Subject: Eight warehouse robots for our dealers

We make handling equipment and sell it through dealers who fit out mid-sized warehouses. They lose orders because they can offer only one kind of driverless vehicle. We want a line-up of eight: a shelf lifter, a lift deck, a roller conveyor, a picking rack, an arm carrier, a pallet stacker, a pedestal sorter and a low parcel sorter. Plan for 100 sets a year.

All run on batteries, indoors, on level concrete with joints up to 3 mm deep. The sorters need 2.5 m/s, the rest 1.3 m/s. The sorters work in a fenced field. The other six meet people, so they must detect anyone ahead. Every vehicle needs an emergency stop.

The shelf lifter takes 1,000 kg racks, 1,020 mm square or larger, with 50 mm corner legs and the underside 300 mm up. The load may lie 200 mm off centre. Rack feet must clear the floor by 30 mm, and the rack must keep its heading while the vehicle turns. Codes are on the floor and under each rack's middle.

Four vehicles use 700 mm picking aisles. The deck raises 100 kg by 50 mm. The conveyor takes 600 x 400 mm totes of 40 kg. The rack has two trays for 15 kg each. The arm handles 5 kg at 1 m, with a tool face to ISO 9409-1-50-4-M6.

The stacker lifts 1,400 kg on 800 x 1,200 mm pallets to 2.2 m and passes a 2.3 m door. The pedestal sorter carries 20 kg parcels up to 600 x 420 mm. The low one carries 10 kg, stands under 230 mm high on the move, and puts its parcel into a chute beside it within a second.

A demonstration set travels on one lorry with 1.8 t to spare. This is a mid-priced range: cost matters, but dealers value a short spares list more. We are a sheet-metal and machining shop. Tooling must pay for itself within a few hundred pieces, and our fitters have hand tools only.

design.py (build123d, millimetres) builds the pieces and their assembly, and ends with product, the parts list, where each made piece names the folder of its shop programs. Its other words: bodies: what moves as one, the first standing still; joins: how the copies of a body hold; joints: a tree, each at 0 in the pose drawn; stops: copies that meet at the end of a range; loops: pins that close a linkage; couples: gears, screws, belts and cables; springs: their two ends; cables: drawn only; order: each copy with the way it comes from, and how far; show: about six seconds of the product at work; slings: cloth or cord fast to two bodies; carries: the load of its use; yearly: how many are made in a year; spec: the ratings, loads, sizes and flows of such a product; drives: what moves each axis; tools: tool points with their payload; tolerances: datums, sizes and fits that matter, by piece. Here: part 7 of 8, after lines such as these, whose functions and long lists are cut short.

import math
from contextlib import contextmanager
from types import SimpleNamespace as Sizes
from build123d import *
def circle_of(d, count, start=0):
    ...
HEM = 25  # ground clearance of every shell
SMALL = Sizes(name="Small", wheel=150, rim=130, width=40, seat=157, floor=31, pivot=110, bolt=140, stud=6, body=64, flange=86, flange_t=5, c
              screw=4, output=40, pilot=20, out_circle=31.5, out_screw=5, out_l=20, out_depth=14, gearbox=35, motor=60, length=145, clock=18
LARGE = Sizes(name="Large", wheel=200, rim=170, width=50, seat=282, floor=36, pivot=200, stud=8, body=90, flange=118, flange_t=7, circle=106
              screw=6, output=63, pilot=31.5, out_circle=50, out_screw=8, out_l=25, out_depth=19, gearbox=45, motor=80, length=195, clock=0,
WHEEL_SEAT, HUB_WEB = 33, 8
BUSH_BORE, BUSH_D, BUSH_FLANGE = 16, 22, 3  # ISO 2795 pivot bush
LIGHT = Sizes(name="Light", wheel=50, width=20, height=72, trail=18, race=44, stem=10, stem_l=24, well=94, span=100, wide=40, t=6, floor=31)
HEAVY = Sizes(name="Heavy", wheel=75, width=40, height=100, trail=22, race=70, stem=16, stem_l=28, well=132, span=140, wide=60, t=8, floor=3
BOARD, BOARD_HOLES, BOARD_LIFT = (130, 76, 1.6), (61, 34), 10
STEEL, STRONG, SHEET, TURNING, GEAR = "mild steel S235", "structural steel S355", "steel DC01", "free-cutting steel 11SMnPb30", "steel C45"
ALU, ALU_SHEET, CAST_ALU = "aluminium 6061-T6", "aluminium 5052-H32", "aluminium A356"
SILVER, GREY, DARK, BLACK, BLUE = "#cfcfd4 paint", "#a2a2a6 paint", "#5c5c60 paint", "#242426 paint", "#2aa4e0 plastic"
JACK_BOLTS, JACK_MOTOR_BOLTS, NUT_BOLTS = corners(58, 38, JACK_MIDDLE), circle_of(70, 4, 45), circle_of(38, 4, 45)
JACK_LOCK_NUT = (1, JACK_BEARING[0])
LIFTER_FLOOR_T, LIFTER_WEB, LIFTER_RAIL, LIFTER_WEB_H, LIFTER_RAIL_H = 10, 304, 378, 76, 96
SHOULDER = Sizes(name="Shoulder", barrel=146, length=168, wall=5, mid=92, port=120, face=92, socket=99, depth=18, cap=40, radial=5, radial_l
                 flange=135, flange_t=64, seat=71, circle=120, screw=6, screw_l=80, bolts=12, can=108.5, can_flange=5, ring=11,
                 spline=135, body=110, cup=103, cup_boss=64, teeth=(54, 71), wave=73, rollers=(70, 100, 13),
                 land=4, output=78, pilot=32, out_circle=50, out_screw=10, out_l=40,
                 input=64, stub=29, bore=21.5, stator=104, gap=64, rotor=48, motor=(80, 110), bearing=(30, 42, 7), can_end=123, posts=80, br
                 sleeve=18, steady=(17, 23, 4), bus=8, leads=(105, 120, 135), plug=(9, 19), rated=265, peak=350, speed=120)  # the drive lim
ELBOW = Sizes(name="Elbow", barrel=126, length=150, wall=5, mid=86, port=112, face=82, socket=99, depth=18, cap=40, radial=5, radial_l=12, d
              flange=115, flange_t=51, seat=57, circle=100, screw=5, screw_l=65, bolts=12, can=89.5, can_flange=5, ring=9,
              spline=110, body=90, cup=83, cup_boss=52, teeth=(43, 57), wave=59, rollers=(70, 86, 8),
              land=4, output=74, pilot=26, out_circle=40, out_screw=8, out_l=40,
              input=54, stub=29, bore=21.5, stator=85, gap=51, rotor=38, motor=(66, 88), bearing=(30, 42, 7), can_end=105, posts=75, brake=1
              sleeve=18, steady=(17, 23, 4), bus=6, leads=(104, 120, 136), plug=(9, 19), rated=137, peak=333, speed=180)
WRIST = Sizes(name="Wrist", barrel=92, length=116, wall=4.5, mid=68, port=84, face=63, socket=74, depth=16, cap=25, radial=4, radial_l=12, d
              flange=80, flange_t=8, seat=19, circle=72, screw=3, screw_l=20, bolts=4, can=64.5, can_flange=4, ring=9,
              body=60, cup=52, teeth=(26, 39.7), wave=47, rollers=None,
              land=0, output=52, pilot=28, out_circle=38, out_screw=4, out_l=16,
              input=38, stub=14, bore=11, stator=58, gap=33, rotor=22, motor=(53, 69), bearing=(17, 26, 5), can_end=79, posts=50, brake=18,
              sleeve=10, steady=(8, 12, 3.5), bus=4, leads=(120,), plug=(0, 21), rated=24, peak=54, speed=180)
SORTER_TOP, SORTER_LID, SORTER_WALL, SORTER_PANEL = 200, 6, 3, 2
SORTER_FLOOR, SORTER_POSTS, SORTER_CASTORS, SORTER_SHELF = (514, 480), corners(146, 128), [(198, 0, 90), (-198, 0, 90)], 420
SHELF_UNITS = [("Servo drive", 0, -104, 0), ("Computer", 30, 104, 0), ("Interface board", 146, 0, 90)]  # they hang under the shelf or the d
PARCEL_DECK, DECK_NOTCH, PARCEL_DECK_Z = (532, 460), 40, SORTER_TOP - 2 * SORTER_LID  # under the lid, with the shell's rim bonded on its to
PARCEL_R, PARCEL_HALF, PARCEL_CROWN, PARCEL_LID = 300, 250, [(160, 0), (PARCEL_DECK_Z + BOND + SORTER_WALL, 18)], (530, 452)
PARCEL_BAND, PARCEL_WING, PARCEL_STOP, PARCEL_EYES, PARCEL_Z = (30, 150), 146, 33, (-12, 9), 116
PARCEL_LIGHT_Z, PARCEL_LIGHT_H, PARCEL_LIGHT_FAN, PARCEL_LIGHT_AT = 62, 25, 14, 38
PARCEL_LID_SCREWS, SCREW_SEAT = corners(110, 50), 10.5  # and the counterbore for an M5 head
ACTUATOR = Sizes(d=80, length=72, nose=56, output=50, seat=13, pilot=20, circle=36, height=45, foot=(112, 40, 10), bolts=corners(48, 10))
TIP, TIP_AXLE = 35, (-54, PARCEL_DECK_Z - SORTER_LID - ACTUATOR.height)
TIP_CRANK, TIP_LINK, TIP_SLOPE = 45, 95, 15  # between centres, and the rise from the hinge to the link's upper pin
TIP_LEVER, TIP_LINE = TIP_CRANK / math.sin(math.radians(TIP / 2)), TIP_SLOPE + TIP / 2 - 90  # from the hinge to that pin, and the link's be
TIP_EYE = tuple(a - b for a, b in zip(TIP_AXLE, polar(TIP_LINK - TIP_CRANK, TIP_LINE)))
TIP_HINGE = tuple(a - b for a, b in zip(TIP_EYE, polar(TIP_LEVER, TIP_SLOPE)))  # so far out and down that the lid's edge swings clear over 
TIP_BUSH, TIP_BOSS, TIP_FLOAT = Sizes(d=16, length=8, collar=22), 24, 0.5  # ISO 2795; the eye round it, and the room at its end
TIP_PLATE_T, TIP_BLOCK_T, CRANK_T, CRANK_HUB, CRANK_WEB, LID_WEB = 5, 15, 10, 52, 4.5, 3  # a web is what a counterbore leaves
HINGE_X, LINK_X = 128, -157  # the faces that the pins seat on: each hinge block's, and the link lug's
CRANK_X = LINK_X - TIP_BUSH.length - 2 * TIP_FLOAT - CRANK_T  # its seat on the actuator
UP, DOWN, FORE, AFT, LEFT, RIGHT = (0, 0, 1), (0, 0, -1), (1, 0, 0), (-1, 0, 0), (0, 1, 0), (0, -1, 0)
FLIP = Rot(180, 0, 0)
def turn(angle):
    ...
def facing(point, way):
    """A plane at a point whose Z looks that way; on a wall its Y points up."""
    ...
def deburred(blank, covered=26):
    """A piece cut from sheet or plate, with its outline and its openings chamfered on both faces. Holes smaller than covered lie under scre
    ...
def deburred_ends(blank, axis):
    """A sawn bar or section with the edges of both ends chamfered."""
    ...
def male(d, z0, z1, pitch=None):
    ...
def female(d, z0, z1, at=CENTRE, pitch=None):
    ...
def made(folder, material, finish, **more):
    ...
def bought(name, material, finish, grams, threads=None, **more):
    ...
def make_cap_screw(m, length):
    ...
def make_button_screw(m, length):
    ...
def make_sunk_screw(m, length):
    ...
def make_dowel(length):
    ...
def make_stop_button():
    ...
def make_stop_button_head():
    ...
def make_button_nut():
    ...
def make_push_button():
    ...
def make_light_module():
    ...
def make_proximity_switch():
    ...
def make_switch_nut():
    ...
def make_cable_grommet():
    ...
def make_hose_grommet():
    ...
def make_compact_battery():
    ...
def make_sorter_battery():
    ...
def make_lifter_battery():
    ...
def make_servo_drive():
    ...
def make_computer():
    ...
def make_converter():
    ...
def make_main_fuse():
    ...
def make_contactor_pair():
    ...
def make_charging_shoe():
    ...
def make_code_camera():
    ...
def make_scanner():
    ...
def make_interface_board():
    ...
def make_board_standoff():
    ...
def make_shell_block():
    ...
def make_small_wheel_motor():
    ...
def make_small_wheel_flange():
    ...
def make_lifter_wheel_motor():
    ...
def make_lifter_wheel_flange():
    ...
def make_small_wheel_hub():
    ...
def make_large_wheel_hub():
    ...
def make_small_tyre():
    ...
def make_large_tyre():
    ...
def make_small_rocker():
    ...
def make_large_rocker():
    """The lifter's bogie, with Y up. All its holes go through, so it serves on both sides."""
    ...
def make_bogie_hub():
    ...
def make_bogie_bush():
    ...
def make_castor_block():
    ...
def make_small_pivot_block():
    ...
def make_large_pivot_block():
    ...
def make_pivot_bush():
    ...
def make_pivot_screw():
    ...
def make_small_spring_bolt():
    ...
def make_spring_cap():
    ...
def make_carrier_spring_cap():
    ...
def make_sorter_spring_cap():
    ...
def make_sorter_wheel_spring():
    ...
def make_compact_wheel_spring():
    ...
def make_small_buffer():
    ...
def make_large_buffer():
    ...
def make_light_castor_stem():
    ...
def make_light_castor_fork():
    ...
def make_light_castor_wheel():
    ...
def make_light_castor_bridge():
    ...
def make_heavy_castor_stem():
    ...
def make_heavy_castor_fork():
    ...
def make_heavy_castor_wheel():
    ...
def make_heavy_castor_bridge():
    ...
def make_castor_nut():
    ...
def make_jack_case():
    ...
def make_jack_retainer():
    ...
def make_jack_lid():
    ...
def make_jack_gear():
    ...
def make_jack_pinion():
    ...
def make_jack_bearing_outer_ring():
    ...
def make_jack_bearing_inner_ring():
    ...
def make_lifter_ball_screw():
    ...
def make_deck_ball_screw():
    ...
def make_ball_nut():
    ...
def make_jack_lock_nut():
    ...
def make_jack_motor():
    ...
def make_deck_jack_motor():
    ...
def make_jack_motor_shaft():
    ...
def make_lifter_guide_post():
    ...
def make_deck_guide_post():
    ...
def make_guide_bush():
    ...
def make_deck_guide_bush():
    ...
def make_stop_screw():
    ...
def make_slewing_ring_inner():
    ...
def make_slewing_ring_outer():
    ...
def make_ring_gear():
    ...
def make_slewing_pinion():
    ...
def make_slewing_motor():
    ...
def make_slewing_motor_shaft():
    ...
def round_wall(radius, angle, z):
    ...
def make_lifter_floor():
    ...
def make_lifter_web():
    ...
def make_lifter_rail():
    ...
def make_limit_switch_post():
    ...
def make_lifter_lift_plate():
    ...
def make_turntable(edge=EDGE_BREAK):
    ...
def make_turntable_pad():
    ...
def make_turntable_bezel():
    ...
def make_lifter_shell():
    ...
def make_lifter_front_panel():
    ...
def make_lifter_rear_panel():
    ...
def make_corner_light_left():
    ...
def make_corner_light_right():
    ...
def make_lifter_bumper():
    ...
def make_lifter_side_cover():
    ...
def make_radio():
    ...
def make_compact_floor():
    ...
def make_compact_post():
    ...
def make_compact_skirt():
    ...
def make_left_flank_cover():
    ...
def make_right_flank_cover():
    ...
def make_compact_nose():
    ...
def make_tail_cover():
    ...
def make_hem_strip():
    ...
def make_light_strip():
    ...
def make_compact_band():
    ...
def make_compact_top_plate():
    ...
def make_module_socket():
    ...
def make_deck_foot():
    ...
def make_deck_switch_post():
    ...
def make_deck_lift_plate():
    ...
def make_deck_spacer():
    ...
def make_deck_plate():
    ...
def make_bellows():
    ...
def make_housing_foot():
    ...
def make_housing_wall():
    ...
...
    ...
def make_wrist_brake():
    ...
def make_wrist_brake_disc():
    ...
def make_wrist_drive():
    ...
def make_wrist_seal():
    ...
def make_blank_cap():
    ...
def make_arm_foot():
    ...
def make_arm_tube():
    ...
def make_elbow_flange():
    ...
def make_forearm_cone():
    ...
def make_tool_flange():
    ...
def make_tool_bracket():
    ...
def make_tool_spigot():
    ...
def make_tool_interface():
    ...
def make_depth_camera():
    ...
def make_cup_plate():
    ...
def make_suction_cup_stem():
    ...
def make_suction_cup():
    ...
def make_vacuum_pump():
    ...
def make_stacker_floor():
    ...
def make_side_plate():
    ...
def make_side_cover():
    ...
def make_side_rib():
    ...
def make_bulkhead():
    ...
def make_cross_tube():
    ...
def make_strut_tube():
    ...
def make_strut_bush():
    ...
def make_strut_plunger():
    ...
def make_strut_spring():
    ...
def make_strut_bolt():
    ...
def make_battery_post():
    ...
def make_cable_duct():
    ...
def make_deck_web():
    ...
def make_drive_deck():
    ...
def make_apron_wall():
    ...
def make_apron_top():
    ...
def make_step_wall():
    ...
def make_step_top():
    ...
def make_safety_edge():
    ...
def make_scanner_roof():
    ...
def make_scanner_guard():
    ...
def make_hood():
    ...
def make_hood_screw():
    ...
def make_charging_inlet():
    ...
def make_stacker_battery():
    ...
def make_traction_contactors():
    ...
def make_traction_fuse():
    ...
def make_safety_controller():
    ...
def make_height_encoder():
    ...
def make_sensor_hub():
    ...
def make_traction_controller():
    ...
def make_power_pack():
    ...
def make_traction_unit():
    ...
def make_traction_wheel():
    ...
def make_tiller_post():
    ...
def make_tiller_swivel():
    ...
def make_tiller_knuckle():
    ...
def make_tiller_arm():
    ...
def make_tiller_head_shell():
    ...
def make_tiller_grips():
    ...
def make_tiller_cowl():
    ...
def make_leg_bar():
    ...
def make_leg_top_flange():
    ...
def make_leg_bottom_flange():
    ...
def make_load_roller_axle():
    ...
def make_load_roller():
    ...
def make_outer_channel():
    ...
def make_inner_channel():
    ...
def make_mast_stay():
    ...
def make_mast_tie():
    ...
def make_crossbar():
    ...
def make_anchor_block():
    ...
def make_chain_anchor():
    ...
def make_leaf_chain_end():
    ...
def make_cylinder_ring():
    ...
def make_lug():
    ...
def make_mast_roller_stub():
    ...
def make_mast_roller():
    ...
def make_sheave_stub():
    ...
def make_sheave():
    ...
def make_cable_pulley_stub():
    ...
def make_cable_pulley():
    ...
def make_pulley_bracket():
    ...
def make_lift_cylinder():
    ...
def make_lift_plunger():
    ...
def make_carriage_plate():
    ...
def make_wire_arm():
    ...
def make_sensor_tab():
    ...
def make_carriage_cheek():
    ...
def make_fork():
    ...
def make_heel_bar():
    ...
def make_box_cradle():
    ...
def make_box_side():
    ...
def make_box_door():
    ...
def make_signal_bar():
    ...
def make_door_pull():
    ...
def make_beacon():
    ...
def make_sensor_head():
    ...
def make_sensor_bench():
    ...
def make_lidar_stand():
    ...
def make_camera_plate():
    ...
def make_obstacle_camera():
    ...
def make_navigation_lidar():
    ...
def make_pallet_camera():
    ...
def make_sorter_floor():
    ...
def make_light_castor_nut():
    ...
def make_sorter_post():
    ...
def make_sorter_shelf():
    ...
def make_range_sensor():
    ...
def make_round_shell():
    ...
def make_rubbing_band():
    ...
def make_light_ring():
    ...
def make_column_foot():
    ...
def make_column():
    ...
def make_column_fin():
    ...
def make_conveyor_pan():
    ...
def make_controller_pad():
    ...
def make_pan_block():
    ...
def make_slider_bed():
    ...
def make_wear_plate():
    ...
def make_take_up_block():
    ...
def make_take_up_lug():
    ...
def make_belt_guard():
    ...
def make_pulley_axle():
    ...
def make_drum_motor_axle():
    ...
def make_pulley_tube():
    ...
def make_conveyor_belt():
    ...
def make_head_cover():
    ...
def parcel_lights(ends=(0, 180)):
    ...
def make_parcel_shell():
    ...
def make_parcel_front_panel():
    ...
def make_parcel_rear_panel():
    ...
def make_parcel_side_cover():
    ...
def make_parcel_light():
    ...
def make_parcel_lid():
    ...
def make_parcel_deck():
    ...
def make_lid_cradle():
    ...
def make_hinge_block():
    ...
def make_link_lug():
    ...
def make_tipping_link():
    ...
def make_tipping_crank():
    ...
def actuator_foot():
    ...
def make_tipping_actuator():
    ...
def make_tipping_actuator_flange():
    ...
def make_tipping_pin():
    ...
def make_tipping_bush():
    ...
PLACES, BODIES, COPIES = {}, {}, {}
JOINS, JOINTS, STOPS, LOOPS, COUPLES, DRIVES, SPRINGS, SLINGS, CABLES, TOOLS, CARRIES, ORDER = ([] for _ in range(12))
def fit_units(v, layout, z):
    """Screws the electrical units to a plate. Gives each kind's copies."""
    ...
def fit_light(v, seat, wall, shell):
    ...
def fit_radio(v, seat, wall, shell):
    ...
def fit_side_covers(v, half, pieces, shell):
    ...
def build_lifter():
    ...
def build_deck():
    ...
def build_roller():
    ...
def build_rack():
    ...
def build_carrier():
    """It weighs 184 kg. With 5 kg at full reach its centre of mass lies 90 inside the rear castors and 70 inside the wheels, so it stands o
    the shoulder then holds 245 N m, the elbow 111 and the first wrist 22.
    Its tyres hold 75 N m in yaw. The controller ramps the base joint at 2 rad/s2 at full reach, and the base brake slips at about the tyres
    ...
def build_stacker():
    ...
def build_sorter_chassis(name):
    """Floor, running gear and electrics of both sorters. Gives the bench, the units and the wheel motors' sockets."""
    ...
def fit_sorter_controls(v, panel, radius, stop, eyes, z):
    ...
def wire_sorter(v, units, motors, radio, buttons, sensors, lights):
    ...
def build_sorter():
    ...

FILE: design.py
def fit_tipping_gear(v, deck):
    """Actuator, crank, link and cradle on the parcel sorter's deck. Gives the actuator and the bench of the body that tips."""
    axle, eye = (facing((x, *point), FORE).location for x, point in ((CRANK_X - ACTUATOR.seat, TIP_AXLE), (LINK_X, TIP_EYE)))
    fixed, pin = v.at(axle), Pos(TIP_CRANK, 0, ACTUATOR.seat + CRANK_T)
    for side in (1, -1):
        v.put("Hinge block", facing((side * (HINGE_X - TIP_BLOCK_T / 2), *TIP_HINGE), FORE), DOWN, 30, weld=deck)  # TIG, in a jig
    for x, y in SORTER_POSTS:  # their spigots stand 1 mm under the lid, and catch it when it is laden
        v.put("Sorter post", Pos(x, y), DOWN, 30, weld=deck)
    crank = fixed.at(turn(TIP_LINE)).joint("crank", at=(0, 0, ACTUATOR.seat / 2))
    link = crank.at(pin).joint("link", at=(0, 0, TIP_BUSH.length / 2))
    tray = v.joint("lid", at=(0, *TIP_HINGE), axis=FORE, range=[0, TIP])
    actuator = fixed.step([fixed.copy("Tipping actuator"), crank.copy("Tipping actuator flange")], DOWN, 30)
    fixed.screws("Cap screw M6x16", actuator_foot(), ACTUATOR.bolts)
    crank.put("Tipping crank", Pos(0, 0, ACTUATOR.seat), travel=20)
    crank.screws("Cap screw M5x10", Pos(0, 0, ACTUATOR.seat + CRANK_WEB), circle_of(ACTUATOR.circle, 4, 45))
    crank.driven(actuator, 27, 68, 360)
    hinges = [facing((side * HINGE_X, *TIP_HINGE), (side, 0, 0)).location for side in (1, -1)]
    with v.aside("cradle", travel=120):
        cradle = tray.put("Lid cradle", Pos(0, 0, SORTER_TOP - SORTER_LID))
        tray.put("Link lug", eye, DOWN, 30, weld=cradle)
        for hinge in hinges:  # their flanges face the blocks, and hold the lid endwise
            tray.at(hinge * Pos(0, 0, TIP_FLOAT + BUSH_FLANGE) * FLIP).put("Tipping bush", travel=20, press=cradle)
        with link.aside("link", DOWN, 20):
            bar = link.at(Pos(0, 0, TIP_FLOAT) * turn(180))
            rod = bar.put("Tipping link")
            for x in (0, TIP_LINK):
                bar.put("Tipping bush", Pos(x, 0, TIP_PLATE_T), travel=20, press=rod)
        tray.screws("Tipping pin", eye * FLIP, travel=25)
    for hinge in hinges:
        v.screws("Tipping pin", hinge, travel=25)
    crank.screws("Tipping pin", pin, travel=25)
    LOOPS.append({"between": [link.body, tray.body], "at": v.point((LINK_X - TIP_FLOAT - TIP_BUSH.length / 2, *TIP_EYE)), "axis": v.way(FORE)})
    return actuator[0], tray


def build_parcel():
    v, units, motors = build_sorter_chassis("parcel")
    top = v.at(Pos(0, 0, PARCEL_DECK_Z))
    with v.aside("deck"):
        deck = top.put("Parcel deck")
        actuator, tray = fit_tipping_gear(v, deck)
        units.update(fit_units(top.at(FLIP), SHELF_UNITS, SORTER_LID))
    v.screws("Sunk screw M8x20", Pos(0, 0, HEM) * FLIP, SORTER_POSTS)
    with v.aside("shell"):
        shell = v.put("Parcel shell")
        fit_side_covers(v, PARCEL_HALF, ["Parcel side cover"] * 2, shell)
        panels = [v.at(turn(angle)).put(f"Parcel {end} panel", way=FORE, glue=shell) for angle, end in ((0, "front"), (180, "rear"))]
        for panel in panels:
            for side in (1, -1):
                COPIES[panel].at(turn(side * PARCEL_LIGHT_AT)).put("Parcel light", Pos(0, 0, PARCEL_LIGHT_Z), FORE, glue=panel)
        buttons, sensors = fit_sorter_controls(v, panels[0], PARCEL_R, PARCEL_STOP, PARCEL_EYES, PARCEL_Z)
        lights = [fit_light(v, seat, SORTER_WALL, shell) for seat in parcel_lights()]
        radio = fit_radio(v, Plane(round_wall(PARCEL_R, -27, 115).location * turn(90)), SORTER_WALL + 0.1, shell)
    JOINS.append([shell, deck, "glue"])
    lid = tray.put("Parcel lid", Pos(0, 0, SORTER_TOP))
    tray.screws("Button screw M5x8", Pos(0, 0, SORTER_TOP - SORTER_LID + LID_WEB), PARCEL_LID_SCREWS)
    TOOLS.append({"on": lid, "at": COPIES[lid].point(), "payload_kg": 10})
    CARRIES.append({"on": [lid], "newtons": 300})
    _, contactors = wire_sorter(v, units, motors, radio, buttons, sensors, lights)
    v.cable("parcel actuator power", 4, (contactors, 2), (actuator, 0), "red rubber")
    v.cable("parcel actuator CAN", 4, (units["Servo drive"][0], 4), (actuator, 1), "purple rubber")


build_lifter()
build_deck()
build_roller()
build_rack()
build_carrier()
build_stacker()
build_sorter()
build_parcel()


def copies(piece, shape):
    return [place * shape for place in PLACES[piece]]


if __name__ == "__main__":
    assembly = Compound(children=[
        *copies("Stop button", make_stop_button()),  # Stop button
        *copies("Stop button head", make_stop_button_head()),  # Stop button head

        *copies("Button nut", make_button_nut()),  # Button nut
        *copies("Push button", make_push_button()),  # Push button
        *copies("Light module", make_light_module()),  # Light module
        *copies("Proximity switch", make_proximity_switch()),  # Proximity switch
        *copies("Switch nut", make_switch_nut()),  # Switch nut
        *copies("Cable grommet", make_cable_grommet()),  # Cable grommet
        *copies("Hose grommet", make_hose_grommet()),  # Hose grommet
        *copies("Compact battery", make_compact_battery()),  # Compact battery
        *copies("Sorter battery", make_sorter_battery()),  # Sorter battery
        *copies("Lifter battery", make_lifter_battery()),  # Lifter battery
        *copies("Servo drive", make_servo_drive()),  # Servo drive
        *copies("Computer", make_computer()),  # Computer
        *copies("Converter", make_converter()),  # Converter
        *copies("Main fuse", make_main_fuse()),  # Main fuse
        *copies("Contactor pair", make_contactor_pair()),  # Contactor pair
        *copies("Charging shoe", make_charging_shoe()),  # Charging shoe
        *copies("Code camera", make_code_camera()),  # Code camera
        *copies("Scanner", make_scanner()),  # Scanner
        *copies("Interface board", make_interface_board()),  # Interface board
        *copies("Board standoff", make_board_standoff()),  # Board standoff
        *copies("Shell block", make_shell_block()),  # Shell block
        *copies("Compact wheel motor", make_small_wheel_motor()),  # Compact wheel motor
        *copies("Sorter wheel motor", make_small_wheel_motor()),  # Sorter wheel motor
        *copies("Compact wheel flange", make_small_wheel_flange()),  # Compact wheel flange
        *copies("Sorter wheel flange", make_small_wheel_flange()),  # Sorter wheel flange
        *copies("Lifter wheel motor", make_lifter_wheel_motor()),  # Lifter wheel motor
        *copies("Lifter wheel flange", make_lifter_wheel_flange()),  # Lifter wheel flange
        *copies("Small wheel hub", make_small_wheel_hub()),  # Small wheel hub
        *copies("Large wheel hub", make_large_wheel_hub()),  # Large wheel hub
        *copies("Small tyre", make_small_tyre()),  # Small tyre
        *copies("Large tyre", make_large_tyre()),  # Large tyre
        *copies("Small rocker", make_small_rocker()),  # Small rocker
        *copies("Large rocker", make_large_rocker()),  # Large rocker
        *copies("Bogie hub", make_bogie_hub()),  # Bogie hub
        *copies("Bogie bush", make_bogie_bush()),  # Bogie bush
        *copies("Bogie axle", make_load_roller_axle()),  # Bogie axle
        *copies("Castor block", make_castor_block()),  # Castor block
        *copies("Small pivot block", make_small_pivot_block()),  # Small pivot block
        *copies("Large pivot block", make_large_pivot_block()),  # Large pivot block
        *copies("Pivot bush", make_pivot_bush()),  # Pivot bush
        *copies("Pivot screw", make_pivot_screw()),  # Pivot screw
        *copies("Small spring bolt", make_small_spring_bolt()),  # Small spring bolt
        *copies("Spring cap", make_spring_cap()),  # Spring cap
        *copies("Carrier spring cap", make_carrier_spring_cap()),  # Carrier spring cap
        *copies("Sorter spring cap", make_sorter_spring_cap()),  # Sorter spring cap
        *copies("Sorter wheel spring", make_sorter_wheel_spring()),  # Sorter wheel spring
        *copies("Compact wheel spring", make_compact_wheel_spring()),  # Compact wheel spring
        *copies("Small buffer", make_small_buffer()),  # Small buffer
        *copies("Large buffer", make_large_buffer()),  # Large buffer
        *copies("Light castor stem", make_light_castor_stem()),  # Light castor stem
        *copies("Light castor fork", make_light_castor_fork()),  # Light castor fork
        *copies("Light castor wheel", make_light_castor_wheel()),  # Light castor wheel
        *copies("Light castor bridge", make_light_castor_bridge()),  # Light castor bridge
        *copies("Heavy castor stem", make_heavy_castor_stem()),  # Heavy castor stem
        *copies("Heavy castor fork", make_heavy_castor_fork()),  # Heavy castor fork
        *copies("Heavy castor wheel", make_heavy_castor_wheel()),  # Heavy castor wheel
        *copies("Heavy castor bridge", make_heavy_castor_bridge()),  # Heavy castor bridge
        *copies("Castor nut", make_castor_nut()),  # Castor nut
        *copies("Jack case", make_jack_case()),  # Jack case
        *copies("Jack retainer", make_jack_retainer()),  # Jack retainer
        *copies("Jack lid", make_jack_lid()),  # Jack lid
        *copies("Jack gear", make_jack_gear()),  # Jack gear
        *copies("Jack pinion", make_jack_pinion()),  # Jack pinion
        *copies("Jack bearing outer ring", make_jack_bearing_outer_ring()),  # Jack bearing outer ring
        *copies("Jack bearing inner ring", make_jack_bearing_inner_ring()),  # Jack bearing inner ring
        *copies("Lifter ball screw", make_lifter_ball_screw()),  # Lifter ball screw
        *copies("Deck ball screw", make_deck_ball_screw()),  # Deck ball screw
        *copies("Lifter ball nut", make_ball_nut()),  # Lifter ball nut
        *copies("Deck ball nut", make_ball_nut()),  # Deck ball nut
        *copies("Jack lock nut", make_jack_lock_nut()),  # Jack lock nut
        *copies("Jack motor", make_jack_motor()),  # Jack motor
        *copies("Jack motor shaft", make_jack_motor_shaft()),  # Jack motor shaft
        *copies("Deck jack motor", make_deck_jack_motor()),  # Deck jack motor
        *copies("Deck jack motor shaft", make_jack_motor_shaft()),  # Deck jack motor shaft
        *copies("Lifter guide post", make_lifter_guide_post()),  # Lifter guide post
        *copies("Deck guide post", make_deck_guide_post()),  # Deck guide post
        *copies("Guide bush", make_guide_bush()),  # Guide bush
        *copies("Deck guide bush", make_deck_guide_bush()),  # Deck guide bush
        *copies("Stop screw", make_stop_screw()),  # Stop screw
        *copies("Slewing ring inner", make_slewing_ring_inner()),  # Slewing ring inner
        *copies("Slewing ring outer", make_slewing_ring_outer()),  # Slewing ring outer
        *copies("Ring gear", make_ring_gear()),  # Ring gear
        *copies("Slewing pinion", make_slewing_pinion()),  # Slewing pinion
        *copies("Slewing motor", make_slewing_motor()),  # Slewing motor
        *copies("Slewing motor shaft", make_slewing_motor_shaft()),  # Slewing motor shaft
        *copies("Lifter floor", deburred(make_lifter_floor(), covered=0)),  # Lifter floor
        *copies("Lifter web", deburred(make_lifter_web())),  # Lifter web
        *copies("Lifter rail", deburred(make_lifter_rail())),  # Lifter rail
        *copies("Limit switch post", make_limit_switch_post()),  # Limit switch post
        *copies("Lifter lift plate", deburred(make_lifter_lift_plate())),  # Lifter lift plate
        *copies("Turntable", make_turntable()),  # Turntable
        *copies("Turntable pad", make_turntable_pad()),  # Turntable pad
        *copies("Turntable bezel", make_turntable_bezel()),  # Turntable bezel
        *copies("Lifter shell", make_lifter_shell()),  # Lifter shell
        *copies("Lifter front panel", make_lifter_front_panel()),  # Lifter front panel
        *copies("Lifter rear panel", make_lifter_rear_panel()),  # Lifter rear panel
        *copies("Corner light left", make_corner_light_left()),  # Corner light left
        *copies("Corner light right", make_corner_light_right()),  # Corner light right
        *copies("Lifter bumper", make_lifter_bumper()),  # Lifter bumper
        *copies("Lifter side cover", make_lifter_side_cover()),  # Lifter side cover
        *copies("Radio", make_radio()),  # Radio
        *copies("Compact floor", deburred(make_compact_floor(), covered=0)),  # Compact floor
        *copies("Compact post", make_compact_post()),  # Compact post
        *copies("Compact skirt", make_compact_skirt()),  # Compact skirt
        *copies("Left flank cover", make_left_flank_cover()),  # Left flank cover
        *copies("Right flank cover", make_right_flank_cover()),  # Right flank cover
        *copies("Compact nose", make_compact_nose()),  # Compact nose
        *copies("Tail cover", make_tail_cover()),  # Tail cover
        *copies("Hem strip", make_hem_strip()),  # Hem strip
        *copies("Light strip", make_light_strip()),  # Light strip
        *copies("Compact band", make_compact_band()),  # Compact band
        *copies("Compact top plate", deburred(make_compact_top_plate())),  # Compact top plate
        *copies("Module socket", make_module_socket()),  # Module socket
        *copies("Deck foot", make_deck_foot()),  # Deck foot
        *copies("Deck switch post", make_deck_switch_post()),  # Deck switch post
        *copies("Deck lift plate", make_deck_lift_plate()),  # Deck lift plate
        *copies("Deck spacer", make_deck_spacer()),  # Deck spacer
        *copies("Deck plate", deburred(make_deck_plate())),  # Deck plate
        *copies("Bellows", make_bellows()),  # Bellows
        *copies("Housing foot", deburred(make_housing_foot())),  # Housing foot
        *copies("Housing wall", deburred(make_housing_wall())),  # Housing wall
        *copies("Roller bed", deburred(make_roller_bed())),  # Roller bed
        *copies("Roller axle", make_roller_axle()),  # Roller axle
        *copies("Motor roller axle", make_motor_roller_axle()),  # Motor roller axle
        *copies("Roller tube", make_roller_tube()),  # Roller tube
        *copies("Motor roller tube", make_roller_tube()),  # Motor roller tube
        *copies("Round belt", make_round_belt()),  # Round belt
        *copies("Roller controller", make_roller_controller()),  # Roller controller
        *copies("Light sensor", make_proximity_switch()),  # Light sensor
        *copies("Guide cover", make_guide_cover()),  # Guide cover
        *copies("Rack foot", deburred(make_rack_foot())),  # Rack foot
        *copies("Rack upright", make_rack_upright()),  # Rack upright
        *copies("Rack brace", deburred(make_rack_brace())),  # Rack brace
        *copies("Brace trim", make_brace_trim()),  # Brace trim
        *copies("Ladder rail", deburred(make_ladder_rail(), covered=0)),  # Ladder rail
        *copies("Tray band", deburred(make_tray_band())),  # Tray band
        *copies("Tray plate", deburred(make_tray_plate())),  # Tray plate
        *copies("Tray liner", make_tray_liner()),  # Tray liner
        *copies("Ticket plate", make_ticket_plate()),  # Ticket plate
        *copies("Bridge half", make_bridge_half()),  # Bridge half
        *copies("Forming screw", make_forming_screw()),  # Forming screw
        *copies("Screen bracket", make_screen_bracket()),  # Screen bracket
        *copies("Touch screen", make_touch_screen()),  # Touch screen
        *copies("Touch screen glass", make_touch_screen_glass()),  # Touch screen glass
        *copies("Cabinet foot", deburred(make_cabinet_foot())),  # Cabinet foot
        *copies("Front plinth", deburred(make_front_plinth())),  # Front plinth
        *copies("Rear plinth", deburred(make_rear_plinth())),  # Rear plinth
        *copies("Cabinet front", deburred(make_cabinet_front())),  # Cabinet front
        *copies("Cabinet rear", deburred(make_cabinet_rear())),  # Cabinet rear
        *copies("Cabinet top plate", deburred(make_cabinet_top_plate())),  # Cabinet top plate
        *copies("Cabinet lid", make_cabinet_lid()),  # Cabinet lid
        *copies("Cabinet hatch", deburred(make_cabinet_hatch())),  # Cabinet hatch
        *copies("Spacer", make_spacer()),  # Spacer
        *copies("Short standoff", make_short_standoff()),  # Short standoff
        *copies("Long standoff", make_long_standoff()),  # Long standoff
        *copies("Arm controller", make_arm_controller()),  # Arm controller
        *copies("Arm battery", make_arm_battery()),  # Arm battery
        *copies("Pendant", make_pendant()),  # Pendant
        *copies("Pendant front", make_pendant_front()),  # Pendant front
        *copies("Pendant glass", make_pendant_glass()),  # Pendant glass
        *copies("Pendant stop", make_pendant_stop()),  # Pendant stop
        *copies("Shoulder housing", make_shoulder_housing()),  # Shoulder housing
        *copies("Shoulder flange", make_shoulder_flange()),  # Shoulder flange
        *copies("Shoulder motor can", make_shoulder_motor_can()),  # Shoulder motor can
        *copies("Shoulder rotor shaft", make_shoulder_rotor_shaft()),  # Shoulder rotor shaft
        *copies("Shoulder sleeve", make_shoulder_sleeve()),  # Shoulder sleeve
        *copies("Shoulder sleeve bearing outer ring", make_sleeve_bearing(SHOULDER, outer=True)),  # Shoulder sleeve bearing outer ring
        *copies("Shoulder sleeve bearing inner ring", make_sleeve_bearing(SHOULDER, outer=False)),  # Shoulder sleeve bearing inner ring
        *copies("Shoulder end cap", make_shoulder_cap()),  # Shoulder end cap
        *copies("Shoulder cap", make_shoulder_cap()),  # Shoulder cap
        *copies("Shoulder circular spline", make_shoulder_circular_spline()),  # Shoulder circular spline
        *copies("Shoulder flexspline", make_shoulder_flexspline()),  # Shoulder flexspline
        *copies("Shoulder wave generator", make_shoulder_wave_generator()),  # Shoulder wave generator
        *copies("Shoulder bearing cap", make_shoulder_bearing_cap()),  # Shoulder bearing cap
        *copies("Shoulder gear case", make_shoulder_gear_case()),  # Shoulder gear case
        *copies("Shoulder output hub", make_shoulder_output_hub()),  # Shoulder output hub
        *copies("Shoulder output bearing outer ring", make_output_bearing(SHOULDER, outer=True)),  # Shoulder output bearing outer ring
        *copies("Shoulder output bearing inner ring", make_output_bearing(SHOULDER, outer=False)),  # Shoulder output bearing inner ring
        *copies("Shoulder stator", make_shoulder_stator()),  # Shoulder stator
        *copies("Shoulder rotor", make_shoulder_rotor()),  # Shoulder rotor
        *copies("Shoulder bearing outer ring", make_rotor_bearing(SHOULDER, outer=True)),  # Shoulder bearing outer ring
        *copies("Shoulder bearing inner ring", make_rotor_bearing(SHOULDER, outer=False)),  # Shoulder bearing inner ring
        *copies("Shoulder brake", make_shoulder_brake()),  # Shoulder brake
        *copies("Shoulder brake disc", make_shoulder_brake_disc()),  # Shoulder brake disc
        *copies("Base brake", make_base_brake()),  # Base brake
        *copies("Base brake disc", make_shoulder_brake_disc()),  # Base brake disc
        *copies("Shoulder encoder ring", make_encoder_ring(SHOULDER)),  # Shoulder encoder ring
        *copies("Shoulder output encoder", make_output_encoder(SHOULDER)),  # Shoulder output encoder
        *copies("Shoulder drive", make_shoulder_drive()),  # Shoulder drive
        *copies("Shoulder seal", make_shoulder_seal()),  # Shoulder seal
        *copies("Elbow housing", make_elbow_housing()),  # Elbow housing
        *copies("Elbow motor can", make_elbow_motor_can()),  # Elbow motor can
        *copies("Elbow rotor shaft", make_elbow_rotor_shaft()),  # Elbow rotor shaft
        *copies("Elbow sleeve", make_elbow_sleeve()),  # Elbow sleeve
        *copies("Elbow cap", make_elbow_cap()),  # Elbow cap
        *copies("Elbow circular spline", make_elbow_circular_spline()),  # Elbow circular spline
        *copies("Elbow flexspline", make_elbow_flexspline()),  # Elbow flexspline
        *copies("Elbow wave generator", make_elbow_wave_generator()),  # Elbow wave generator
        *copies("Elbow bearing cap", make_elbow_bearing_cap()),  # Elbow bearing cap
        *copies("Elbow gear case", make_elbow_gear_case()),  # Elbow gear case
        *copies("Elbow output hub", make_elbow_output_hub()),  # Elbow output hub
        *copies("Elbow output bearing outer ring", make_output_bearing(ELBOW, outer=True)),  # Elbow output bearing outer ring
        *copies("Elbow output bearing inner ring", make_output_bearing(ELBOW, outer=False)),  # Elbow output bearing inner ring
        *copies("Elbow stator", make_elbow_stator()),  # Elbow stator
        *copies("Elbow rotor", make_elbow_rotor()),  # Elbow rotor
        *copies("Elbow brake", make_elbow_brake()),  # Elbow brake
        *copies("Elbow brake disc", make_elbow_brake_disc()),  # Elbow brake disc
        *copies("Elbow drive", make_elbow_drive()),  # Elbow drive
        *copies("Elbow seal", make_elbow_seal()),  # Elbow seal
        *copies("Wrist housing", make_wrist_housing()),  # Wrist housing
        *copies("Wrist flange", make_wrist_flange()),  # Wrist flange
        *copies("Wrist motor can", make_wrist_motor_can()),  # Wrist motor can
        *copies("Wrist rotor shaft", make_wrist_rotor_shaft()),  # Wrist rotor shaft
        *copies("Wrist sleeve", make_wrist_sleeve()),  # Wrist sleeve
        *copies("Wrist sleeve bearing outer ring", make_sleeve_bearing(WRIST, outer=True)),  # Wrist sleeve bearing outer ring
        *copies("Wrist sleeve bearing inner ring", make_sleeve_bearing(WRIST, outer=False)),  # Wrist sleeve bearing inner ring
        *copies("Wrist cap", make_wrist_cap()),  # Wrist cap
        *copies("Wrist circular spline", make_wrist_circular_spline()),  # Wrist circular spline
        *copies("Wrist flexspline", make_wrist_flexspline()),  # Wrist flexspline
        *copies("Wrist wave generator", make_wrist_wave_generator()),  # Wrist wave generator
        *copies("Wrist stator", make_wrist_stator()),  # Wrist stator
        *copies("Wrist rotor", make_wrist_rotor()),  # Wrist rotor
        *copies("Wrist bearing outer ring", make_rotor_bearing(WRIST, outer=True)),  # Wrist bearing outer ring
        *copies("Wrist bearing inner ring", make_rotor_bearing(WRIST, outer=False)),  # Wrist bearing inner ring
        *copies("Wrist brake", make_wrist_brake()),  # Wrist brake
        *copies("Wrist brake disc", make_wrist_brake_disc()),  # Wrist brake disc
        *copies("Wrist encoder ring", make_encoder_ring(WRIST)),  # Wrist encoder ring
        *copies("Wrist output encoder", make_output_encoder(WRIST)),  # Wrist output encoder
        *copies("Wrist drive", make_wrist_drive()),  # Wrist drive
        *copies("Wrist seal", make_wrist_seal()),  # Wrist seal
        *copies("Blank cap", make_blank_cap()),  # Blank cap
        *copies("Arm foot", make_arm_foot()),  # Arm foot
        *copies("Arm tube", make_arm_tube()),  # Arm tube
        *copies("Elbow flange", make_elbow_flange()),  # Elbow flange
        *copies("Forearm cone", make_forearm_cone()),  # Forearm cone
        *copies("Tool flange", make_tool_flange()),  # Tool flange
        *copies("Tool bracket", make_tool_bracket()),  # Tool bracket
        *copies("Tool spigot", make_tool_spigot()),  # Tool spigot
        *copies("Tool interface", make_tool_interface()),  # Tool interface
        *copies("Depth camera", make_depth_camera()),  # Depth camera
        *copies("Cup plate", make_cup_plate()),  # Cup plate
        *copies("Suction cup stem", make_suction_cup_stem()),  # Suction cup stem
        *copies("Suction cup", make_suction_cup()),  # Suction cup
        *copies("Vacuum pump", make_vacuum_pump()),  # Vacuum pump
        *copies("Stacker floor", deburred(make_stacker_floor())),  # Stacker floor
        *copies("Side plate", deburred(make_side_plate())),  # Side plate
        *copies("Side cover", deburred(make_side_cover())),  # Side cover
        *copies("Side rib", deburred(make_side_rib())),  # Side rib
        *copies("Bulkhead", deburred(make_bulkhead())),  # Bulkhead
        *copies("Cross tube", make_cross_tube()),  # Cross tube
        *copies("Strut tube", make_strut_tube()),  # Strut tube
        *copies("Strut bush", make_strut_bush()),  # Strut bush
        *copies("Strut plunger", make_strut_plunger()),  # Strut plunger
        *copies("Strut spring", make_strut_spring()),  # Strut spring
        *copies("Strut bolt", make_strut_bolt()),  # Strut bolt
        *copies("Battery post", deburred(make_battery_post())),  # Battery post
        *copies("Cable duct", make_cable_duct()),  # Cable duct
        *copies("Deck web", deburred(make_deck_web())),  # Deck web
        *copies("Drive deck", deburred(make_drive_deck())),  # Drive deck
        *copies("Apron wall", deburred(make_apron_wall())),  # Apron wall
        *copies("Apron top", deburred(make_apron_top())),  # Apron top
        *copies("Step wall", deburred(make_step_wall())),  # Step wall
        *copies("Step top", deburred(make_step_top())),  # Step top
        *copies("Safety edge", make_safety_edge()),  # Safety edge
        *copies("Scanner roof", make_scanner_roof()),  # Scanner roof
        *copies("Scanner guard", make_scanner_guard()),  # Scanner guard
        *copies("Hood", make_hood()),  # Hood
        *copies("Hood screw", make_hood_screw()),  # Hood screw
        *copies("Charging inlet", make_charging_inlet()),  # Charging inlet
        *copies("Stacker battery", make_stacker_battery()),  # Stacker battery
        *copies("Traction controller", make_traction_controller()),  # Traction controller
        *copies("Traction contactors", make_traction_contactors()),  # Traction contactors
        *copies("Traction fuse", make_traction_fuse()),  # Traction fuse
        *copies("Safety controller", make_safety_controller()),  # Safety controller
        *copies("Height encoder", make_height_encoder()),  # Height encoder
        *copies("Sensor hub", make_sensor_hub()),  # Sensor hub
        *copies("Power pack", make_power_pack()),  # Power pack
        *copies("Traction unit", make_traction_unit()),  # Traction unit
        *copies("Traction wheel", make_traction_wheel()),  # Traction wheel
        *copies("Tiller post", make_tiller_post()),  # Tiller post
        *copies("Tiller swivel", make_tiller_swivel()),  # Tiller swivel
        *copies("Tiller knuckle", make_tiller_knuckle()),  # Tiller knuckle
        *copies("Tiller arm", make_tiller_arm()),  # Tiller arm
        *copies("Tiller head shell", make_tiller_head_shell()),  # Tiller head shell
        *copies("Tiller grips", make_tiller_grips()),  # Tiller grips
        *copies("Tiller cowl", make_tiller_cowl()),  # Tiller cowl
        *copies("Leg bar", deburred(make_leg_bar())),  # Leg bar
        *copies("Leg top flange", deburred(make_leg_top_flange())),  # Leg top flange
        *copies("Leg bottom flange", deburred(make_leg_bottom_flange())),  # Leg bottom flange
        *copies("Load roller axle", make_load_roller_axle()),  # Load roller axle
        *copies("Load roller", make_load_roller()),  # Load roller
        *copies("Outer channel", deburred_ends(make_outer_channel(), Axis.Z)),  # Outer channel
        *copies("Inner channel", deburred_ends(make_inner_channel(), Axis.Z)),  # Inner channel
        *copies("Mast stay", make_mast_stay()),  # Mast stay
        *copies("Mast tie", deburred(make_mast_tie())),  # Mast tie
        *copies("Crossbar", deburred_ends(make_crossbar(), Axis.Y)),  # Crossbar
        *copies("Anchor block", make_anchor_block()),  # Anchor block
        *copies("Chain anchor", make_chain_anchor()),  # Chain anchor
        *copies("Leaf chain fixed end", make_leaf_chain_end()),  # Leaf chain fixed end
        *copies("Leaf chain moving end", make_leaf_chain_end()),  # Leaf chain moving end
        *copies("Cylinder ring", make_cylinder_ring()),  # Cylinder ring
        *copies("Lug", make_lug()),  # Lug
        *copies("Mast roller stub", make_mast_roller_stub()),  # Mast roller stub
        *copies("Mast roller", make_mast_roller()),  # Mast roller
        *copies("Sheave stub", make_sheave_stub()),  # Sheave stub
        *copies("Sheave", make_sheave()),  # Sheave
        *copies("Cable pulley stub", make_cable_pulley_stub()),  # Cable pulley stub
        *copies("Cable pulley", make_cable_pulley()),  # Cable pulley
        *copies("Pulley bracket", make_pulley_bracket()),  # Pulley bracket
        *copies("Lift cylinder", make_lift_cylinder()),  # Lift cylinder
        *copies("Lift plunger", make_lift_plunger()),  # Lift plunger
        *copies("Carriage plate", deburred(make_carriage_plate())),  # Carriage plate
        *copies("Carriage cheek", deburred(make_carriage_cheek())),  # Carriage cheek
        *copies("Wire arm", make_wire_arm()),  # Wire arm
        *copies("Fork", deburred(make_fork())),  # Fork
        *copies("Heel bar", deburred(make_heel_bar())),  # Heel bar
        *copies("Sensor tab", make_sensor_tab()),  # Sensor tab
        *copies("Box cradle", deburred(make_box_cradle())),  # Box cradle
        *copies("Box side", deburred(make_box_side())),  # Box side
        *copies("Box door", deburred(make_box_door())),  # Box door
        *copies("Signal bar", make_signal_bar()),  # Signal bar
        *copies("Door pull", make_door_pull()),  # Door pull
        *copies("Stacker screen glass", make_touch_screen_glass()),  # Stacker screen glass
        *copies("Beacon", make_beacon()),  # Beacon
        *copies("Sensor head", make_sensor_head()),  # Sensor head
        *copies("Sensor bench", make_sensor_bench()),  # Sensor bench
        *copies("Lidar stand", make_lidar_stand()),  # Lidar stand
        *copies("Camera plate", make_camera_plate()),  # Camera plate
        *copies("Navigation lidar", make_navigation_lidar()),  # Navigation lidar
        *copies("Pallet camera", make_pallet_camera()),  # Pallet camera
        *copies("Obstacle camera", make_obstacle_camera()),  # Obstacle camera
        *copies("Sorter floor", deburred(make_sorter_floor(), covered=0)),  # Sorter floor
        *copies("Light castor nut", make_light_castor_nut()),  # Light castor nut
        *copies("Sorter post", make_sorter_post()),  # Sorter post
        *copies("Sorter shelf", deburred(make_sorter_shelf())),  # Sorter shelf
        *copies("Range sensor", make_range_sensor()),  # Range sensor
        *copies("Round shell", make_round_shell()),  # Round shell
        *copies("Rubbing band", make_rubbing_band()),  # Rubbing band
        *copies("Light ring", make_light_ring()),  # Light ring
        *copies("Column foot", deburred(make_column_foot())),  # Column foot
        *copies("Column", make_column()),  # Column
        *copies("Column fin", deburred(make_column_fin())),  # Column fin
        *copies("Conveyor pan", deburred(make_conveyor_pan())),  # Conveyor pan
        *copies("Controller pad", make_controller_pad()),  # Controller pad
        *copies("Pan block", make_pan_block()),  # Pan block
        *copies("Slider bed", deburred(make_slider_bed())),  # Slider bed
        *copies("Wear plate", make_wear_plate()),  # Wear plate
        *copies("Take-up block", make_take_up_block()),  # Take-up block
        *copies("Take-up lug", make_take_up_lug()),  # Take-up lug
        *copies("Belt guard", make_belt_guard()),  # Belt guard
        *copies("Pulley axle", make_pulley_axle()),  # Pulley axle
        *copies("Drum motor axle", make_drum_motor_axle()),  # Drum motor axle
        *copies("Pulley tube", make_pulley_tube()),  # Pulley tube
        *copies("Drum motor tube", make_pulley_tube()),  # Drum motor tube
        *copies("Conveyor belt", make_conveyor_belt()),  # Conveyor belt
        *copies("Head cover", make_head_cover()),  # Head cover
        *copies("Parcel shell", make_parcel_shell()),  # Parcel shell
        *copies("Parcel front panel", make_parcel_front_panel()),  # Parcel front panel
        *copies("Parcel rear panel", make_parcel_rear_panel()),  # Parcel rear panel
        *copies("Parcel side cover", make_parcel_side_cover()),  # Parcel side cover
        *copies("Parcel light", make_parcel_light()),  # Parcel light
        *copies("Parcel lid", deburred(make_parcel_lid(), covered=SCREW_SEAT - 1)),  # Parcel lid
        *copies("Parcel deck", deburred(make_parcel_deck())),  # Parcel deck
        *copies("Lid cradle", make_lid_cradle()),  # Lid cradle
        *copies("Hinge block", make_hinge_block()),  # Hinge block
        *copies("Link lug", make_link_lug()),  # Link lug
        *copies("Tipping link", make_tipping_link()),  # Tipping link
        *copies("Tipping crank", make_tipping_crank()),  # Tipping crank
        *copies("Tipping actuator", make_tipping_actuator()),  # Tipping actuator
        *copies("Tipping actuator flange", make_tipping_actuator_flange()),  # Tipping actuator flange
        *copies("Tipping pin", make_tipping_pin()),  # Tipping pin
        *copies("Tipping bush", make_tipping_bush()),  # Tipping bush
        *copies("Button screw M3x8", make_button_screw(3, 8)),  # Button screw M3x8
        *copies("Button screw M4x10", make_button_screw(4, 10)),  # Button screw M4x10
        *copies("Button screw M4x12", make_button_screw(4, 12)),  # Button screw M4x12
        *copies("Button screw M5x8", make_button_screw(5, 8)),  # Button screw M5x8
        *copies("Button screw M5x12", make_button_screw(5, 12)),  # Button screw M5x12
        *copies("Button screw M5x16", make_button_screw(5, 16)),  # Button screw M5x16
        *copies("Button screw M6x16", make_button_screw(6, 16)),  # Button screw M6x16
        *copies("Button screw M8x16", make_button_screw(8, 16)),  # Button screw M8x16
        *copies("Cap screw M3x20", make_cap_screw(3, 20)),  # Cap screw M3x20
        *copies("Cap screw M4x16", make_cap_screw(4, 16)),  # Cap screw M4x16
        *copies("Cap screw M5x10", make_cap_screw(5, 10)),  # Cap screw M5x10
        *copies("Cap screw M5x20", make_cap_screw(5, 20)),  # Cap screw M5x20
        *copies("Cap screw M5x65", make_cap_screw(5, 65)),  # Cap screw M5x65
        *copies("Cap screw M6x16", make_cap_screw(6, 16)),  # Cap screw M6x16
        *copies("Cap screw M6x55", make_cap_screw(6, 55)),  # Cap screw M6x55
        *copies("Cap screw M6x80", make_cap_screw(6, 80)),  # Cap screw M6x80
        *copies("Cap screw M8x25", make_cap_screw(8, 25)),  # Cap screw M8x25
        *copies("Cap screw M8x40", make_cap_screw(8, 40)),  # Cap screw M8x40
        *copies("Cap screw M8x60", make_cap_screw(8, 60)),  # Cap screw M8x60
        *copies("Cap screw M10x40", make_cap_screw(10, 40)),  # Cap screw M10x40
        *copies("Cap screw M12x80", make_cap_screw(12, 80)),  # Cap screw M12x80
        *copies("Sunk screw M3x10", make_sunk_screw(3, 10)),  # Sunk screw M3x10
        *copies("Sunk screw M5x80", make_sunk_screw(5, 80)),  # Sunk screw M5x80
        *copies("Sunk screw M8x20", make_sunk_screw(8, 20)),  # Sunk screw M8x20
        *copies("Dowel 6x12", make_dowel(12)),  # Dowel 6x12

        *copies("Dowel 6x20", make_dowel(20)),  # Dowel 6x20
    ])

# Bought units that come in several parts
STOP = "unibody emergency stop switch for 22 mm holes, mushroom 40, 2 NC, 24 V 3 A"
SMALL_DRIVE = "servo gearmotor 48 V 200 W, planetary flange gearbox 15 to 1, 9 N m at 200 rpm, brake, encoder"
FAST_DRIVE = "servo gearmotor 48 V 200 W, planetary flange gearbox 8 to 1, 4.8 N m at 375 rpm, brake, encoder"
LARGE_DRIVE = "servo gearmotor 48 V 750 W, planetary flange gearbox 15 to 1, 34 N m at 200 rpm, brake, encoder"
LIGHT_CASTOR = "swivel castor with stem M10, 50 x 20 polyurethane, 100 kg"
HEAVY_CASTOR = "low heavy-duty swivel castor with stem M16, 75 x 40 polyurethane, 400 kg"
JACK_THRUST = "back-to-back pair of angular contact ball bearings 7201 B-2RS, 12 x 32 x 20"
LONG_SCREW = "ball screw with nut 16 x 5, thread 174 long, keyed end, 13.5 kN"
SHORT_SCREW = "ball screw with nut 16 x 5, thread 118 long, keyed end, 13.5 kN"
JACK_DRIVE = "servo gearmotor 48 V 250 W, planetary gearbox 8 to 1, 6 N m at 375 rpm, brake, absolute encoder, keyed shaft"
DECK_JACK_DRIVE = "servo gearmotor 48 V 100 W, planetary gearbox 8 to 1, 2.3 N m at 375 rpm, brake, absolute encoder, keyed shaft"
SLEW_RING = "sealed four-point slewing ring bearing 145 x 290 x 50, 200 kN"
SLEW_DRIVE = "servo gearmotor 400 W, right-angle planetary gearbox 20 to 1, 23 N m at 150 rpm, brake, absolute encoder, keyed shaft"
IDLE_ROLLER = "conveyor roller 76 x 610, PVC sleeve, two grooves, ball bearings, axle tapped M8"
DRUM_ROLLER = "motor roller 76 x 610, 48 V 50 W, planetary gearbox 30 to 1, PVC sleeve, two grooves, axle tapped M8"
PANEL = "touch panel computer 10.4 inch, 24 to 48 V 12 W, Ethernet, VESA 75"
TEACH = "teach pendant 12 inch, 24 V 12 W, with emergency stop, VESA 75"
SHOULDER_GEAR = "strain wave reducer, cup component set 40, 135 x 53, 100 to 1, 265 N m, with clamp ring"
SHOULDER_ROLLERS = "sealed cross roller bearing RB7013, 70 x 100 x 13, 27 kN static"  # 1160 N m of tilt
SHOULDER_MOTOR = "frameless servo motor 104 x 30, 48 V, 4 N m (12 peak)"
SHOULDER_BEARING = "thin section ball bearing 6806-2RS, 30 x 42 x 7"
SHOULDER_BRAKE = "hollow spring-applied brake 90 x 16, 24 V, 3.5 N m"  # 1.4 times the load, and no more than the drive's peak
BASE_BRAKE = "hollow spring-applied brake 90 x 12, 24 V, 0.8 N m"
LARGE_STEADY = "thin section ball bearing 6703-ZZ, 17 x 23 x 4"
SMALL_STEADY = "miniature ball bearing MR128-ZZ, 8 x 12 x 3.5"
ELBOW_GEAR = "strain wave reducer, cup component set 32, 110 x 44, 100 to 1, 137 N m, with clamp ring"
ELBOW_ROLLERS = "sealed cross roller bearing RA7008, 70 x 86 x 8, 9.8 kN static"  # 375 N m of tilt
ELBOW_MOTOR = "frameless servo motor 85 x 22, 48 V, 2.2 N m (6.6 peak)"
ELBOW_BRAKE = "hollow spring-applied brake 24 V, 3.5 N m"
WRIST_GEAR = "hollow strain wave reducer size 17, 100 to 1, with sealed cross roller bearing"
WRIST_MOTOR = "frameless servo motor 58 x 16, 48 V, 0.5 N m (1.5 peak)"
WRIST_BEARING = "thin section ball bearing 6803-2RS, 17 x 26 x 5"
WRIST_BRAKE = "hollow spring-applied brake 24 V, 0.8 N m"
SUCTION = "bellows suction cup 40 on a sprung stem M10 with side port"
ON_STUD = male(22, 0, -20, 1.5)
TRACTION = "traction motor 24 V 1.3 kW with planetary gearbox 21 to 1, 85 N m at 125 rpm, brake, encoder and tyre 230 x 70"
TILLER_JOINT = "tiller joint with steering encoder, friction brake, return spring and two switches"
TILLER_HEAD = "tiller head with two grips, butterfly throttle, lift keys, horn and belly switch, CAN"
MAST_BEARING = "combined mast bearing 91 x 24 with shimmed side roller and weld-on stub, 30 kN"
CHAIN_SHEAVE = "leaf chain sheave 98 for LH0844 with sealed bearing and weld-on stub, 20 kN"
LEAF_CHAIN = "leaf chain ISO 4347 LH0844, 215 links, 44.5 kN"  # each carries 7.7 kN at the rated load
CABLE_PULLEY = "cable pulley 104 with sealed ball bearing and weld-on stub"
RAM = "hydraulic plunger cylinder 38 x 1200, 180 bar, with hose burst valve"
TAIL_PULLEY = "belt pulley 50 x 510 with two K6 grooves, ball bearings, axle tapped M8"
DRUM_MOTOR = "rubber-lagged drum motor 50 x 510 with two K6 grooves, 48 V 120 W, planetary gearbox 8 to 1, axle tapped M8"
TIP_DRIVE = "servo gearmotor 48 V 200 W with built-in CAN drive, foot-mounted planetary flange gearbox 50 to 1, 27 N m at 60 rpm, brake, absolute encoder"


def driving(name, distance, wheel=SMALL.wheel):
    """A vehicle's run along its heading, with its wheels rolling."""
    angle = round(math.degrees(2 * distance / wheel))
    return {f"{name} travel": distance, f"{name} left wheel": angle, f"{name} right wheel": angle}


def reaching(*angles):
    return dict(zip((f"carrier {joint}" for joint in ("base", "shoulder", "elbow", "wrist 1", "wrist 2", "wrist 3")), angles))


product = {
    "name": "Line-up of eight autonomous mobile warehouse robots",
    "yearly": 100,  # an estimate, in sets: 800 vehicles
    "pieces": {
        "Stop button": bought(STOP, "PA6", "black plastic", 40, male(22, 0, -20, 1.5)),
        "Stop button head": bought(STOP, "PA6", "#d81e28 plastic", 14),
        "Button nut": bought("panel nut M22 x 1.5", "PA6", "grey plastic", 4, female(22, -6, 0, pitch=1.5)),
        "Push button": bought("lit push button 22 mm, 24 V, 1 NO", "stainless steel 304", "chrome", 30, male(22, 0, -20, 1.5)),
        "Light module": bought("LED module 24 V 1 W, blue, self-adhesive", "PC", "white plastic", 8),
        "Proximity switch": bought("inductive proximity switch M12 x 1, 24 V, 4 mm", "brass", "nickel", 25, male(12, 0, -32, 1)),
        "Switch nut": bought("thin lock nut M12 x 1", "brass", "nickel", 4, female(12, 0, 4, pitch=1)),
        "Cable grommet": bought("push-in rubber grommet for a 15 mm hole", "rubber", "black rubber", 1),
        "Hose grommet": bought("push-in rubber grommet for a 30 mm hole", "rubber", "black rubber", 2),
        "Compact battery": bought("lithium iron phosphate battery 48 V 24 Ah with protection, thermistors and CAN", "steel", "#1e2a3a paint", 9000),
        "Sorter battery": bought("lithium iron phosphate battery 48 V 12 Ah with protection, thermistors and CAN", "steel", "#1e2a3a paint", 4600),
        "Lifter battery": bought("lithium battery 51.2 V 39 Ah with protection, thermistors and CAN", "steel", "#1e2a3a paint", 18000),
        "Servo drive": bought("two-axis servo drive 24 to 60 V, 2 x 20 A (50 A peak), CAN, brake outputs, safe torque off", "aluminium", "black anodised aluminium", 600),
        "Computer": bought("fanless navigation computer 24 V 25 W with inertial unit, CAN and Ethernet", "aluminium", "#3a3f48 paint", 650),
        "Converter": bought("DC converter 18 to 75 V in, 24 V 120 W out", "aluminium", "black anodised aluminium", 180),
        "Main fuse": bought("bolt-down main fuse 80 V in covered holder", "PBT", "black plastic", 70),
        "Contactor pair": bought("power distribution unit with paired DC contactors 60 V 150 A, charge contact and five fused outlets, 24 V coils", "PBT", "#303030 plastic", 780),
        "Charging shoe": bought("two-pole sprung charging collector 60 V 60 A", "copper", "copper", 200),
        "Code camera": bought("code reading camera with ring light, 24 V 5 W, Ethernet", "aluminium", "black anodised aluminium", 200),
        "Scanner": bought("safety laser scanner 270 degrees, 24 V 6 W", "aluminium", "#1c1c1e plastic", 1200),
        "Interface board": made("interface_board", "FR4", "green"),
        "Board standoff": bought("hexagon standoff M3 x 10, male-female", "brass", "nickel", 2, male(3, 0, -5) + female(3, 3, BOARD_LIFT)),
        "Shell block": made("shell_block", STEEL, BLACK),
        "Compact wheel motor": bought(SMALL_DRIVE, "aluminium", "black anodised aluminium", 2200),
        "Sorter wheel motor": bought(FAST_DRIVE, "aluminium", "black anodised aluminium", 2000),
        "Compact wheel flange": bought(SMALL_DRIVE, "steel", "bright steel", 300, female(5, WHEEL_SEAT - SMALL.out_depth, WHEEL_SEAT, circle_of(SMALL.out_circle, 4))),
        "Sorter wheel flange": bought(FAST_DRIVE, "steel", "bright steel", 300, female(5, WHEEL_SEAT - SMALL.out_depth, WHEEL_SEAT, circle_of(SMALL.out_circle, 4))),
        "Lifter wheel motor": bought(LARGE_DRIVE, "aluminium", "black anodised aluminium", 6200),
        "Lifter wheel flange": bought(LARGE_DRIVE, "steel", "bright steel", 800, female(8, WHEEL_SEAT - LARGE.out_depth, WHEEL_SEAT, circle_of(LARGE.out_circle, 4))),
        "Small wheel hub": made("small_wheel_hub", ALU, "aluminium"),
        "Large wheel hub": made("large_wheel_hub", ALU, "aluminium"),
        "Small tyre": bought("cast polyurethane tyre 150 x 40, bore 130", "polyurethane", "#2c2c2c plastic", 210),
        "Large tyre": bought("cast polyurethane tyre 200 x 50, bore 170", "polyurethane", "#2c2c2c plastic", 520),
        "Small rocker": made("small_rocker", ALU, "aluminium"),
        "Large rocker": made("large_rocker", ALU, "aluminium"),
        "Bogie hub": made("bogie_hub", ALU, "aluminium"),
        "Bogie bush": bought("flanged sintered bush 20 x 26 x 25, flange 32 x 3", "sintered bronze", "bronze", 45),
        "Bogie axle": made("load_roller_axle", GEAR, "bright steel"),
        "Castor block": made("castor_block", ALU, "aluminium"),
        "Small pivot block": made("small_pivot_block", STEEL, BLACK),
        "Large pivot block": made("large_pivot_block", STEEL, BLACK),
        "Pivot bush": bought("flanged sintered bush 16 x 22 x 28, flange 28 x 3", "sintered bronze", "bronze", 40),
        "Pivot screw": bought("shoulder screw 16 x 28, M12, 12.9", "alloy steel", "blackened steel", 95, male(12, 0, -18)),
        "Small spring bolt": bought("shoulder screw 10 x 140, M6 x 6, 12.9", "alloy steel", "blackened steel", 75, male(SMALL.stud, 0, -SMALL.stud)),
        "Spring cap": made("spring_cap", ALU, "aluminium"),
        "Carrier spring cap": made("carrier_spring_cap", ALU, "aluminium"),
        "Sorter spring cap": made("sorter_spring_cap", ALU, "aluminium"),
        "Sorter wheel spring": made("sorter_wheel_spring", "spring steel", "blackened steel"),
        "Compact wheel spring": made("compact_wheel_spring", "spring steel", "blackened steel"),
        "Small buffer": bought("hollow rubber buffer 24 x 14, bore 10", "rubber", "black rubber", 6),
        "Large buffer": bought("rubber buffer 25 x 40 with stud M8, 70 Shore A", "rubber", "black rubber", 38, male(LARGE.stud, 0, -LIFTER_FLOOR_T)),
        "Light castor stem": bought(LIGHT_CASTOR, "steel", "zinc steel", 90, male(LIGHT.stem, LIGHT.height, LIGHT.height + LIGHT.stem_l)),
        "Light castor fork": bought(LIGHT_CASTOR, "steel", "zinc steel", 110),
        "Light castor wheel": bought(LIGHT_CASTOR, "polyurethane", "#2c2c2c plastic", 70),
        "Light castor bridge": made("light_castor_bridge", STEEL, BLACK),
        "Heavy castor stem": bought(HEAVY_CASTOR, "steel", "zinc steel", 290, male(HEAVY.stem, HEAVY.height, HEAVY.height + HEAVY.stem_l)),
        "Heavy castor fork": bought(HEAVY_CASTOR, "steel", "zinc steel", 300),
        "Heavy castor wheel": bought(HEAVY_CASTOR, "polyurethane", "#2c2c2c plastic", 600),
        "Heavy castor bridge": made("heavy_castor_bridge", STEEL, BLACK),
        "Castor nut": {"bought": "ISO4032 M16"},
        "Jack case": made("jack_case", ALU, "aluminium"),
        "Jack retainer": made("jack_retainer", STEEL, "zinc steel"),
        "Jack lid": made("jack_lid", STEEL, "zinc steel"),
        "Jack gear": made("jack_gear", GEAR, "bright steel"),
        "Jack pinion": made("jack_pinion", GEAR, "bright steel"),
        "Jack bearing outer ring": bought(JACK_THRUST, "bearing steel", "bright steel", 52),
        "Jack bearing inner ring": bought(JACK_THRUST, "bearing steel", "bright steel", 22),
        "Lifter ball screw": bought(LONG_SCREW, "hardened steel", "bright steel", 290, male(12, *JACK_LOCK_NUT, 1)),
        "Deck ball screw": bought(SHORT_SCREW, "hardened steel", "bright steel", 210, male(12, *JACK_LOCK_NUT, 1)),
        "Lifter ball nut": bought(LONG_SCREW, "hardened steel", "bright steel", 190, female(5, -10, 0, NUT_BOLTS)),
        "Deck ball nut": bought(SHORT_SCREW, "hardened steel", "bright steel", 190, female(5, -10, 0, NUT_BOLTS)),
        "Jack lock nut": bought("precision lock nut M12 x 1", "steel", "blackened steel", 5, female(12, *JACK_LOCK_NUT, pitch=1)),
        "Jack motor": bought(JACK_DRIVE, "aluminium", "black anodised aluminium", 2000),
        "Jack motor shaft": bought(JACK_DRIVE, "steel", "bright steel", 28),
        "Deck jack motor": bought(DECK_JACK_DRIVE, "aluminium", "black anodised aluminium", 1000),
        "Deck jack motor shaft": bought(DECK_JACK_DRIVE, "steel", "bright steel", 28),
        "Lifter guide post": made("lifter_guide_post", TURNING, "bright steel"),
        "Deck guide post": made("deck_guide_post", TURNING, "bright steel"),
        "Guide bush": bought("oil-soaked bronze guide bush 18 x 24 x 18 with collar 30", "sintered bronze", "bronze", 30),
        "Deck guide bush": bought("graphite-plugged bronze guide bush 20 x 25 x 70 with collar 32", "bronze", "bronze", 130),
        "Stop screw": bought("socket screw M8 x 14 with captive washer 26", "steel", "zinc steel", 20, male(8, 0, -14)),
